We need a flexible shaft coupling for our big motor drives: pumps, mills and crushers. I mean the jaw kind, with elastic elements between the jaws. Customers complain that changing the elements on what they have now costs them a shutdown and a realignment. On ours, neither machine may move for that job. If the jaws themselves get wrecked, those must come out too without pulling anything off a shaft. It has to keep driving if the elements fail, and it mustn't knock when the drive reverses.

Plan on 25,000 Nm steady and 75,000 Nm in short peaks, either direction, up to 1,800 rpm, balanced to G6.3. Both shafts are 145 mm, ground to u6, with 36 x 20 keys to DIN 6885 over 200 mm. The shaft ends stand 145 mm apart and each has 220 mm free. In service the shafts can be out by 1 mm sideways, 2.5 mm endways each way and 0.4 degrees, all at once. The guard leaves room for 600 mm across, and the site cranes want it under 300 kg complete. Expect -20 to +60 °C, dust and oil mist.

We'd sell about 150 a year and I want it built for under €5,000. We're an ordinary heavy power transmission works: milling, boring, turning, gear cutting, welding, balancing and a paint shop. Around us are plate cutters, iron and steel foundries, rubber and plastics moulders, forges, ring rollers, heat treaters and the usual fastener and bearing stockists.

# The design

**What the drive asks for**

I rate the coupling at 28,500 Nm, with peaks of three times that, 85,500 Nm, and 2,000 rpm. That leaves some margin over the brief, and I size everything to it. Two service demands shape the layout more than the torque does: the elements must leave without axial movement, and the jaws must leave without disturbing the shaft joints.

**Getting the elements out sideways**

A one-piece elastic star is the cheapest element, but it is trapped between the jaws. For the jaws to drive after the elements fail they must overlap, here by 68 mm, and a star comes out only when one half backs off that far. The machines can't move, so it loses.

I use separate round buffers lying radially, one between each pair of neighbouring claws. Eight claws on each half make 16 gaps. Eight buffers work forwards and the other eight in reverse. Each sits between two concave seats and pulls straight out.

The claws bear on a buffer from radius 180 to about 246 mm, so the mean arm is 213 mm. The force is 28,500 / (8 x 0.213) = 16.7 kN per buffer. Over a seat 54 mm wide and 66 mm long that is 4.7 MPa, and I want to stay near 5. Six claws would raise it to 6.3 MPa. Ten claws would lower it, but on this circle neighbouring seats break into each other at the claws' inner edge, where eight leave 12 mm of metal. Moving ten claws out far enough to regain that 12 mm makes the coupling about 620 mm across, and the guard allows 600. So it is eight.

The buffers are polyurethane of 93 Shore A, since natural rubber swells in oil mist. They are 58.5 mm across in seats 58 mm wide, and this 0.5 mm of preload removes the backlash. At 2,400 a year, pouring liquid polyurethane into a hot mould suits so thick a block. It wants a plain round shape, rounded edges and draft in the hollow end. The outer end has an M16 thread for a puller, 20 mm deep, whose core is screwed out of the casting. A pull of 500 N puts about 1 MPa on its flanks.

**Claws that leave the hubs behind**

Claws forged in one piece with the hub would save a bolted joint, but wrecked claws would then mean drawing a hub off its shaft. I bolt a separate claw ring to each hub.

The flanges stand 152 mm apart and each hub has a 3 mm centring spigot, leaving 146 mm between spigots and 145 mm between the shaft ends. Each ring is 110 mm deep, with 11 mm between its claw tips and the other ring's pocket floors. With buffers and screws out, the rings close up by that 11 mm to 141 mm and lift out as a pair.

The rings are ductile iron, GJS-500-7, sand cast with the claws formed and then machined all over. Milling them from solid would start from a 170 kg steel disc for a ring of about 48 kg, which the cost target rules out. Casting asks for draft and machining stock, and the seats stay open to the outside so that a cutter can reach them.

The flange joint carries torque by friction. An M20 class 10.9 screw at 500 Nm gives about 125 kN with a nut factor of 0.2. On the 415 mm circle, 32 screws at friction 0.12 hold 32 x 125 x 0.12 x 0.2075 = 100 kNm. Twenty-four would hold just under 75 kNm, short of the peak.

Sixteen of those threads lie in line with the buffers, beside the claw flanks. With 21 mm between facing flanks, each 20 mm thread clears its flank by 0.5 mm. The same 21 mm lets the claws meet after 4.9 degrees if the buffers fail.

**Holding on to the shafts**

A sliding fit with the key alone would put 85,500 / 0.0725 = 1,180 kN on about 7 x 200 mm of key, or 840 MPa. That fails. A plain H7 bore on the u6 shafts gives a shrink fit at least 0.150 mm tight. With a 255 mm barrel it presses with about 73 MPa and holds 0.14 x 73 x 83,500 mm² x 72.5 mm, roughly 60 kNm. The key takes the remaining 25 kNm at about 250 MPa, below the 350 or more at which a C45 key yields.

A 300 mm barrel would grip harder but adds 55 kg to the pair, and 267 kg becomes 322. At the tightest fit the bore sees about 275 MPa, so forged and stress-relieved 42CrMo4 serves without hardening. Both hubs are the same piece, which means one set of forging dies.

**Keeping the buffers in at speed**

Lips at radius 165 mm stop the buffers inward. Outward, a buffer of about 0.25 kg pulls with 2.3 kN at 2,000 rpm. Sixteen screwed caps would do, but that is a lot of small screws to lock and to lose. One steel ring, 500 mm inside, 530 outside and 36 wide, goes round them all. It rides on one claw ring only, between a shoulder on the claw tips and the heads of three M10 stop screws. With those screws out it slides back 48 mm and uncovers every buffer.

The other ring's claws are 496 mm across, 2 mm per side below the retaining ring's bore, with crowned outsides. I turn the retaining ring from a seamless rolled ring in S355, because a square of plate would weigh 79 kg for a 7 kg part.

For end float the seats are oblong along the shaft: 59 mm on the shouldered ring, which keeps the buffers under the retaining ring, and 67 mm on the other. That gives 4.5 mm each way.

**Bought parts and building it up**

I buy 64 flange screws M20 x 55, three stop screws M10 x 16 and two M20 x 45 set screws, which sit over the keys. The stop and set screws take releasable adhesive.

The retaining ring first goes over the shaft on the shouldered half's side. The bare hubs are heated to 240 °C, which opens the bore about 0.37 mm, and pushed onto the keyed shafts. When they are cool, the set screws go in and the claw rings go onto clean, dry spigots and are bolted crosswise. The machines are aligned, the greased buffers pushed in, the ring slid up to its shoulder and the stop screws fitted.

**Against the brief**

- **Steady torque, 25,000 Nm:** met on sizes, rated 28,500. Buffer life is to be tested.
- **Peaks, 75,000 Nm:** flange and shaft joints are met by calculation. The buffers, at some 14 MPa, and the claw roots are to be tested: beside the threads I estimate 190 MPa at the rated peak, against a yield of 290 in iron this thick. That 0.5 mm beside the flanks is the price of so many screws.
- **1,800 rpm:** met for the retaining ring, at about 48 MPa at 2,000 rpm including bending between buffers, against a yield of about 345. The stress in the claws at that speed is still to be worked out.
- **G6.3:** the hubs and claw rings are each balanced to it at 2,000 rpm; the retaining ring is only turned. The assembly is to be tested, since the retaining ring has a small play and the spigots may keep some.
- **600 mm across and 300 kg:** met, 530 mm and 267 kg.
- **Shafts:** met. Each hub uses about 206 of the 220 mm.
- **Misalignment:** metal clearance is met with all three errors at once. About 0.7 mm remains under the retaining ring and 5 mm between screw ends and claw tips. Whether the claw flanks also stay apart at peak torque depends on the buffers' wind-up and is to be tested. End float and tilt together need 2.5 + 1.7 = 4.2 mm at the buffers' outer ends, and the seats give 4.5 mm. With 64 mm seats on the plain ring it would be 3.0 mm; the longer ones cost 1.5 mm of metal at the claw tips, where 2.5 mm is left. End float works against buffer friction: at full torque and a coefficient of 0.2 the thrust can reach 27 kN, so the machines' bearings must be checked for it.
- **Changing elements:** met, with neither machine moved. A dry buffer may need some 500 N to pull, an estimate to be tested. That is too much for fingers, hence the thread for a puller.
- **Changing jaws:** met. The shaft ends are the tightest place: they leave 4 mm to spare when in line, and about 1 mm when 2.5 mm too close and fully tilted. Spigots 4 mm high would miss that by just under 1 mm, and a hub can't be turned down once it is shrunk on.
- **Driving after element failure:** the claws meet; their strength in that state is to be tested.
- **No knock on reversal:** met when new at nominal sizes, but not yet shown in the cold: by -20 °C the buffers shrink by about 0.3 mm, which leaves 0.2 mm of their preload. The tolerances of buffers and seats aren't set yet; they must fit within that 0.2 mm, or the buffers must be made thicker. Buffers 58.2 mm across would be 0.1 mm loose there. Wear will use up the preload too, and so will the set that polyurethane takes under steady load. The instructions have the buffers changed once it is gone; how soon that comes is to be tested.
- **-20 to +60 °C, dust and oil mist:** to be tested on the buffers. Bare steel must be kept oiled.
- **€5,000:** not costed; it needs suppliers' quotes and our machining hours before release. Cast claws, unhardened like hubs and a rolled ring serve it.

design.py (build123d, millimetres) builds the pieces and their assembly, and ends with product, the parts list, where each made piece names the folder of its shop programs. Its other words: bodies: what moves as one, the first standing still; joints: a tree, each at 0 in the pose drawn; stops: copies that meet at the end of a range; order: each copy with the way it comes from, and how far; show: about six seconds of the product at work; stands: false if it is held, hung or bolted down; spins: how it spins; hosted: borne by the machine named in part_of; part_of: the larger machine; yearly: how many are made in a year; spec: the ratings, loads, sizes and flows of such a product; turn: leaves its place by turning; tolerances: datums, sizes and fits that matter, by piece.

FILE: design.py
"""Elastomer jaw coupling with radial buffers and two bolted flange hubs, size 500."""
from math import asin, cos, degrees, radians

from build123d import *


# Flange hub
HUB_D, HUB_L = 255, 202
HUB_FILLET, HUB_CHAMFER = 30, 5
FLANGE_D, FLANGE_T = 452, 22
CHAMFER, EDGE = 2, 1
BORE, BORE_CHAMFER = 145, 3  # ISO 286 H7, shrunk onto a u6 shaft at 240 C: the fit holds 60 kNm, the key the rest
KEY_W, KEY_DEPTH, KEY_CORNER = 36, 8.4, 1  # DIN 6885-1 keyway P9, for a key 36 x 20
SPIGOT_D, SPIGOT_H, SPIGOT_PLAY = 350, 3, 0.05  # H7/h7; the shrink fit swells it snug in the claw ring
SPIGOT_IT7 = 0.057  # ISO 286
SET_M, SET_L = 20, 45  # ISO 4026 set screw over the key; it fills its hole, for balance
SET_Z = 76  # over the centre of mass: an eye bolt in this thread carries the hub level
PULL_M, PULL_THREAD, PULL_HOLES, PULL_CIRCLE = 24, 36, 2, 215  # for a puller, in the inner face

# Flange screws, ISO 4762
SCREWS, BOLT_CIRCLE = 32, 415
SCREW_M, SCREW_HEAD, SCREW_KEY = 20, 30, 17
SCREW_L, SCREW_HOLE, SCREW_THREAD = 55, 22, 40

# Claw rings
FLANGE_GAP = 152  # between the two flanges
RING_D, PLAIN_D = 500, 496  # the plain ring runs clear inside the retaining ring
SHOULDER_D = 506  # on the claw tips; its step stops the retaining ring
BACK_T, BACK_CHAMFER = 31, 3
CLAWS, TIP_GAP = 8, 11
FLANK_GAP = 21
CROWN_R, CROWN_RISE = 150, 0.2  # the plain claws fall away to both sides of a turned land
RING_BORE, RECESS_H = 280, 5
CLAW_BORE, CLAW_RAMP = 360, 10  # the claws pass over the other ring's lip
LIP_R, LIP_GAP, POCKET_R = 165, 14, 13  # the lips stop the buffers inward
ROOT_R = 2  # at the foot of claws and lips
SEAT_D = 58  # its edges are broken by hand; here sharp
SHOULDERED_FLOAT, PLAIN_FLOAT = 1, 9  # the seats are oblong by this, for the shafts' end float
DRAW_M, DRAW_THREAD, DRAW_HOLES = 16, 20, 2  # for drawing a ring off its spigot
EYE_M, EYE_THREAD, EYE_SPOT = 10, 20, 26  # for a DIN 580 eye bolt
EYE_ANGLE, EYE_Z = 180, 37  # over the centre of mass

# Buffers, polyurethane 93 Shore A
BUFFER_R = 1.5
BUFFER_L, LIP_PLAY = 82.4, 0.3  # fitted, it has 1.1 of end room between lips and retaining ring
PRELOAD = 0.5  # no backlash; 0.2 of it is left at -20 C
BUFFER_M, BUFFER_THREAD = 16, 20  # moulded into the outer end, for a puller
LEAD, LEAD_L = 2, 15  # the inner end tapers, to find its seat and to spare it the claws' inner edges
WIND_UP, TILT = 1.5, 0.5  # degrees between the halves at nominal torque, and between the shafts
CORE_D, CORE_L, CORE_DRAFT = 34, 10, 10  # hollow in the inner end, room to bulge under load

# Retaining ring and its ISO 4762 stop screws
BAND_D, BAND_W = 530, 36
BAND_PLAY, BAND_END_PLAY = 0.2, 0.6
STOP_M, STOP_HEAD, STOP_KEY = 10, 16, 8
STOP_L, STOP_THREAD, STOP_CLAWS = 16, 20, (0, 3, 5)
SPOT_D, SPOT_DEPTH = 17, 0.5  # a flat seat for each head

COARSE = {10: 1.5, 16: 2, 20: 2.5, 24: 3}  # ISO 261 pitches
MID = FLANGE_GAP / 2  # heights on a claw ring count from its back
TIP = FLANGE_GAP - BACK_T - TIP_GAP
LIP_H = MID - LIP_GAP / 2
PITCH = 360 / CLAWS
SEAT_ANGLE = PITCH / 4  # from the middle of a claw or pocket to a buffer
SEAT_ANGLES = [SEAT_ANGLE + k * PITCH / 2 for k in range(2 * CLAWS)]
STOP_ANGLES = [k * PITCH for k in STOP_CLAWS]
STOP_Z = MID - BAND_W / 2 - BAND_END_PLAY - STOP_HEAD / 2
RIM_R = (RING_D - BAND_PLAY) / 2
CROWN_CENTRE = PLAIN_D / 2 + CROWN_RISE - CROWN_R
KEY_R = BORE / 2 + KEY_DEPTH
CLAWS_MEET = 2 * degrees(asin(FLANK_GAP / PLAIN_D))  # the hard stop, should the buffers fail
ON_BASE = (Align.CENTER, Align.CENTER, Align.MIN)

# Turned rims of the claw rings, (radius, height) from the back to the claw tips
SHOULDERED_RIM = [(RIM_R, 0), (RIM_R, MID + BAND_W / 2), (SHOULDER_D / 2, MID + BAND_W / 2), (SHOULDER_D / 2, TIP)]
PLAIN_RIM = [(PLAIN_D / 2, 0), (PLAIN_D / 2, TIP)]


def radial(angle, r, z):
    """A place at radius r whose z axis points outward."""
    return Rot(0, 0, angle) * Pos(r, 0, z) * Rot(0, 90, 0)


def corners(sketch, *points):
    return [sketch.vertices().sort_by_distance(point)[0] for point in points]


def drill_depth(m, thread):
    return thread + 3 * COARSE[m]


def tapped_hole(m, thread):
    """The room of a blind thread and its core hole, from z = 0 down."""
    with BuildPart() as hole:
        with BuildSketch():
            Circle(m / 2)
        extrude(amount=-thread)
        with BuildSketch():
            Circle((m - COARSE[m]) / 2)
        extrude(amount=-drill_depth(m, thread))
    return hole.part


def hub_section():
    bore, barrel, flange, spigot = BORE / 2, HUB_D / 2, FLANGE_D / 2, (SPIGOT_D - SPIGOT_PLAY) / 2
    with BuildSketch() as section:
        Polygon((bore, -SPIGOT_H), (spigot, -SPIGOT_H), (spigot, 0), (flange, 0), (flange, FLANGE_T),
                (barrel, FLANGE_T), (barrel, HUB_L), (bore, HUB_L), align=None)
        fillet(corners(section, (barrel, FLANGE_T)), HUB_FILLET)
        chamfer(corners(section, (barrel, HUB_L)), HUB_CHAMFER)
        chamfer(corners(section, (bore, HUB_L), (bore, -SPIGOT_H)), BORE_CHAMFER)
        chamfer(corners(section, (flange, FLANGE_T)), CHAMFER)
        chamfer(corners(section, (spigot, -SPIGOT_H)), EDGE / 2)
    return section.sketch


def make_flange_hub():
    with BuildPart() as hub:
        with BuildSketch(Plane.XZ):
            add(hub_section())
        revolve()
        with BuildSketch(Plane.XY.offset(-SPIGOT_H)):
            RectangleRounded(KEY_R, KEY_W, KEY_CORNER, align=(Align.MIN, Align.CENTER))
        extrude(amount=SPIGOT_H + HUB_L, mode=Mode.SUBTRACT)
        with BuildSketch(Plane.XZ):
            with Locations((KEY_R, HUB_L)):
                RegularPolygon(CHAMFER, 4)
        extrude(amount=KEY_W / 2, both=True, mode=Mode.SUBTRACT)
        with PolarLocations(BOLT_CIRCLE / 2, SCREWS):
            Hole(SCREW_HOLE / 2)
        with Locations(radial(0, 0, SET_Z)):
            Cylinder(SET_M / 2, HUB_D, align=ON_BASE, mode=Mode.SUBTRACT)
        with Locations((0, 0, -SPIGOT_H)), PolarLocations(PULL_CIRCLE / 2, PULL_HOLES, 90):
            add(tapped_hole(PULL_M, PULL_THREAD), rotation=(180, 0, 0), mode=Mode.SUBTRACT)
    return hub.part


def ring_section(rim):
    bore, recess, claw = RING_BORE / 2, SPIGOT_D / 2, CLAW_BORE / 2
    with BuildSketch() as section:
        Polygon((bore, RECESS_H), (recess, RECESS_H), (recess, 0), *rim, (claw, TIP),
                (claw, LIP_H + CLAW_RAMP), (claw - CLAW_RAMP, LIP_H), (bore, LIP_H), align=None)
        chamfer(corners(section, rim[0]), BACK_CHAMFER)
        chamfer(corners(section, (bore, LIP_H)), CHAMFER)
        chamfer(corners(section, (recess, 0), (bore, RECESS_H)), EDGE / 2)
    return section.sketch


def pocket_outline(inset=0):
    """The gap between two claws, about +x: flanks along the two buffers, a flat under each."""
    inner, outer = (Vector(r, FLANK_GAP / 2 - inset).rotate(Axis.Z, SEAT_ANGLE)
                    for r in (LIP_R + inset, RING_D / 2 + SEAT_D))
    return [((LIP_R + inset) / cos(radians(SEAT_ANGLE)), 0), (inner.X, -inner.Y), (outer.X, -outer.Y),
            (outer.X, outer.Y), (inner.X, inner.Y)]


def claw_ring(rim, seat_float):
    with BuildPart() as pocket:
        with BuildSketch(Plane.XY.offset(BACK_T)) as floor:
            Polygon(*pocket_outline(), align=None)
            fillet(floor.vertices().group_by(Axis.X)[0], POCKET_R)
        extrude(amount=TIP)
        fillet(pocket.edges().group_by(Axis.Z)[0], ROOT_R)
    with BuildPart() as ring:
        with BuildSketch(Plane.XZ):
            add(ring_section(rim))
        revolve()
        with PolarLocations(0, CLAWS, PITCH / 2):
            add(pocket.part, mode=Mode.SUBTRACT)
        with BuildSketch(*[radial(angle, LIP_R, MID) for angle in SEAT_ANGLES]):
            SlotCenterToCenter(seat_float, SEAT_D)
        extrude(amount=BAND_D / 2 - LIP_R, mode=Mode.SUBTRACT)
        with PolarLocations(BOLT_CIRCLE / 2, SCREWS):
            add(tapped_hole(SCREW_M, SCREW_THREAD), rotation=(180, 0, 0), mode=Mode.SUBTRACT)
        with Locations((0, 0, TIP)), PolarLocations(BOLT_CIRCLE / 2, DRAW_HOLES):
            add(tapped_hole(DRAW_M, DRAW_THREAD), mode=Mode.SUBTRACT)
        with Locations(radial(EYE_ANGLE, rim[0][0], EYE_Z)):
            add(tapped_hole(EYE_M, EYE_THREAD), mode=Mode.SUBTRACT)
            Cylinder(EYE_SPOT / 2, 2 * SPOT_DEPTH, mode=Mode.SUBTRACT)
    return ring.part


def make_shouldered_claw_ring():
    with BuildPart() as ring:
        add(claw_ring(SHOULDERED_RIM, SHOULDERED_FLOAT))
        with Locations([radial(angle, RING_D / 2, STOP_Z) for angle in STOP_ANGLES]):
            add(tapped_hole(STOP_M, STOP_THREAD), mode=Mode.SUBTRACT)
            Cylinder(SPOT_D / 2, 2 * SPOT_DEPTH, mode=Mode.SUBTRACT)
    return ring.part


def make_plain_claw_ring():
    with BuildSketch() as relief:
        with Locations((PLAIN_D / 2, 0)):
            Circle(SEAT_D)
        with Locations((CROWN_CENTRE, 0)):
            Circle(CROWN_R, mode=Mode.SUBTRACT)
    with BuildPart() as ring:
        add(claw_ring(PLAIN_RIM, PLAIN_FLOAT))
        with BuildSketch(Plane.XY.offset(BACK_T)):
            with PolarLocations(0, CLAWS):
                add(relief.sketch)
        extrude(amount=TIP, mode=Mode.SUBTRACT)
    return ring.part


def make_buffer():
    with BuildPart() as buffer:
        Cylinder((SEAT_D + PRELOAD) / 2, BUFFER_L, align=ON_BASE)
        inner_end = buffer.faces().sort_by(Axis.Z)[0]
        chamfer(inner_end.edges(), LEAD, LEAD_L, reference=inner_end)
        with BuildSketch():
            Circle(CORE_D / 2)
        extrude(amount=CORE_L, taper=CORE_DRAFT, mode=Mode.SUBTRACT)
        fillet(buffer.edges().filter_by(GeomType.CIRCLE), BUFFER_R)
        with Locations((0, 0, BUFFER_L)):
            add(tapped_hole(BUFFER_M, BUFFER_THREAD), mode=Mode.SUBTRACT)
    return buffer.part


def band_section():
    with BuildSketch() as section:
        with Locations((RING_D / 2, 0)):
            Rectangle((BAND_D - RING_D) / 2, BAND_W, align=(Align.MIN, Align.CENTER))
        chamfer(section.vertices(), EDGE)
    return section.sketch


def make_retaining_ring():
    with BuildPart() as band:
        with BuildSketch(Plane.XZ):
            add(band_section())
        revolve()
    return band.part


def cap_screw(m, length, head, key):
    with BuildPart() as screw:
        Cylinder(head / 2, m, align=ON_BASE)
        fillet(screw.edges().sort_by(Axis.Z)[-1], m / 10)
        with BuildSketch():
            Circle(m / 2)
        extrude(amount=-length)
        with BuildSketch(Plane.XY.offset(m)):
            RegularPolygon(key / 2, 6, major_radius=False)
        extrude(amount=-0.55 * m, mode=Mode.SUBTRACT)
    return screw.part


def make_flange_screw():
    return cap_screw(SCREW_M, SCREW_L, SCREW_HEAD, SCREW_KEY)


def make_stop_screw():
    return cap_screw(STOP_M, STOP_L, STOP_HEAD, STOP_KEY)


def make_set_screw():
    with BuildPart() as screw:
        with BuildSketch():
            Circle(SET_M / 2)
        extrude(amount=-SET_L)
        with BuildSketch():
            RegularPolygon(SET_M / 4, 6, major_radius=False)
        extrude(amount=-0.6 * SET_M, mode=Mode.SUBTRACT)
    return screw.part


# The driving half lies toward +x; each half has its origin on the joint between flange and claw ring
CENTRE = Pos(0, 0, BAND_D / 2) * Rot(SEAT_ANGLE, 0, 0) * Plane((0, 0, 0), (0, -1, 0), (-1, 0, 0)).location
DRIVING = CENTRE * Pos(0, 0, -MID)
DRIVEN = CENTRE * Rot(180, 0, PITCH / 2) * Pos(0, 0, -MID)
HUBS = [half * Rot(0, 180, 0) for half in (DRIVING, DRIVEN)]
BOLTS = [hub * Pos(0, 0, FLANGE_T) * hole for hub in HUBS for hole in PolarLocations(BOLT_CIRCLE / 2, SCREWS)]
SETS = [hub * radial(0, KEY_R + SET_L, SET_Z) for hub in HUBS]
SEATS = [DRIVING * radial(angle, LIP_R + LIP_PLAY, MID) for angle in SEAT_ANGLES]
STOPS = [DRIVING * radial(angle, RING_D / 2 - SPOT_DEPTH, STOP_Z) for angle in STOP_ANGLES]

if __name__ == "__main__":
    flange_hub, buffer = make_flange_hub(), make_buffer()
    flange_screw, stop_screw, set_screw = make_flange_screw(), make_stop_screw(), make_set_screw()
    assembly = Compound(children=[
        *[place * flange_hub for place in HUBS],  # Flange hub
        DRIVING * make_shouldered_claw_ring(),  # Shouldered claw ring-1
        DRIVEN * make_plain_claw_ring(),  # Plain claw ring-1
        *[place * buffer for place in SEATS],  # Buffer
        CENTRE * make_retaining_ring(),  # Retaining ring-1
        *[place * flange_screw for place in BOLTS],  # Flange screw
        *[place * stop_screw for place in STOPS],  # Stop screw
        *[place * set_screw for place in SETS],  # Set screw
    ])


def copies(name, count, first=1):
    return [f"{name}-{first + k}" for k in range(count)]


def put_radially(name, places, travel, first=1):
    return [{"put": [f"{name}-{k}"], "from": list(place.z_axis.direction), "travel": travel}
            for k, place in enumerate(places, first)]


def bolt_half(n, ring, side):
    """Steps that bolt hub n to its claw ring from that side."""
    return [{"put": [ring]},
            {"put": [f"Flange hub-{n}"], "from": [side, 0, 0], "travel": FLANGE_T},
            {"put": copies("Flange screw", SCREWS, (n - 1) * SCREWS + 1), "from": [side, 0, 0], "travel": HUB_L + SCREW_L},
            *put_radially("Set screw", [SETS[n - 1]], HUB_D, n)]


SHAFT_AXIS = {"at": [0, 0, BAND_D / 2], "axis": [1, 0, 0]}
ON_SPIGOT = [(SPIGOT_D - SPIGOT_PLAY) / 2, 0, -SPIGOT_H / 2]
product = {
    "name": "Elastomer jaw shaft coupling, size 500",
    "yearly": 150,
    "part_of": "drive train of a motor and a pump, mill or crusher",  # which brings shafts, keys and guard
    "stands": False,
    "pieces": {
        # The hubs are forged and stress relieved; the shrink fit spares the key, so they need no hardening
        "Flange hub": {"folder": "flange_hub", "material": "alloy steel 42CrMo4", "finish": "steel"},
        # Both claw rings are EN-GJS-500-7, machined all over and phosphated grey
        "Shouldered claw ring": {"folder": "shouldered_claw_ring", "material": "ductile iron", "finish": "cast iron"},
        "Plain claw ring": {"folder": "plain_claw_ring", "material": "ductile iron", "finish": "cast iron"},
        "Buffer": {"folder": "buffer", "material": "rubber PU", "finish": "#e8261f rubber"},
        "Retaining ring": {"folder": "retaining_ring", "material": "structural steel S355", "finish": "#0aa574 paint"},
        # Class 10.9, tightened to 500 Nm: the dry flange faces carry the torque by friction
        "Flange screw": {"bought": f"ISO4762 M{SCREW_M}x{SCREW_L}", "finish": "blackened steel"},
        # Stop screws (8.8) and set screws are locked with releasable adhesive; here plain threads
        "Stop screw": {"bought": f"ISO4762 M{STOP_M}x{STOP_L}", "finish": "blackened steel"},
        "Set screw": {"bought": f"ISO4026 M{SET_M}x{SET_L}", "finish": "blackened steel"},
    },
    # The buffers float between the halves and move by half the wind-up; here with the driving half
    "bodies": {
        "driving half": ["Flange hub-1", "Shouldered claw ring-1", "Retaining ring-1", "Set screw-1",
                         *copies("Flange screw", SCREWS), *copies("Buffer", len(SEATS)), *copies("Stop screw", len(STOPS))],
        "driven half": ["Flange hub-2", "Plain claw ring-1", "Set screw-2", *copies("Flange screw", SCREWS, SCREWS + 1)],
    },
    # The machines' bearings locate the halves, which also shift 3 along and 1 across the axis each way
    "joints": [
        {"name": "flex", "type": "ball", "on": "driving half", "moves": "driven half", **SHAFT_AXIS,
         "range": {"tilt": [-TILT, TILT], "lean": [-TILT, TILT], "turn": [-CLAWS_MEET, CLAWS_MEET]}, "hosted": True},
    ],
    "stops": [{"joint": "flex.turn", "at": way * CLAWS_MEET, "between": ["Plain claw ring-1", "Shouldered claw ring-1"]}
              for way in (-1, 1)],
    "spins": SHAFT_AXIS,  # it turns with the two shafts, either way, up to 2000 rpm
    # On site the bare hubs are shrunk on first, and the retaining ring waits over the driving shaft
    "order": [
        *bolt_half(1, "Shouldered claw ring-1", 1),
        {"group": "driven half", "steps": bolt_half(2, "Plain claw ring-1", -1)},
        {"put": ["@driven half"], "from": [-1, 0, 0], "travel": TIP},
        *put_radially("Buffer", SEATS, 2 * BUFFER_L),
        {"put": ["Retaining ring-1"], "from": [1, 0, 0], "travel": FLANGE_GAP + HUB_L},
        *put_radially("Stop screw", STOPS, 3 * STOP_L),
    ],
    "show": [
        {"move": {"spin": 10, "flex.turn": -WIND_UP}, "seconds": 1},
        {"move": {"spin": 350}, "seconds": 4, "steady": True},
        {"move": {"spin": 360, "flex.turn": 0}, "seconds": 1},
    ],
    "tolerances": {
        "Flange hub": {"datums": [[FLANGE_D / 2 - CHAMFER, 0, 0], ON_SPIGOT],
                       "features": [{"at": ON_SPIGOT, "size": [SPIGOT_PLAY - SPIGOT_IT7, SPIGOT_PLAY]},
                                    {"at": [0, 0, HUB_L / 2], "d": BORE, "size": "H7"}]},
    },
    "spec": {
        "size": [FLANGE_GAP + 2 * HUB_L, BAND_D, BAND_D],
        "grams": 267000,
        "mates": [[hub, f"keyed hub {BORE}"] for hub in copies("Flange hub", 2)],
        "loads": [{"joint": "flex.turn", "newton_metres": 28500}],  # nominal; brief peaks reach three times this
    },
}
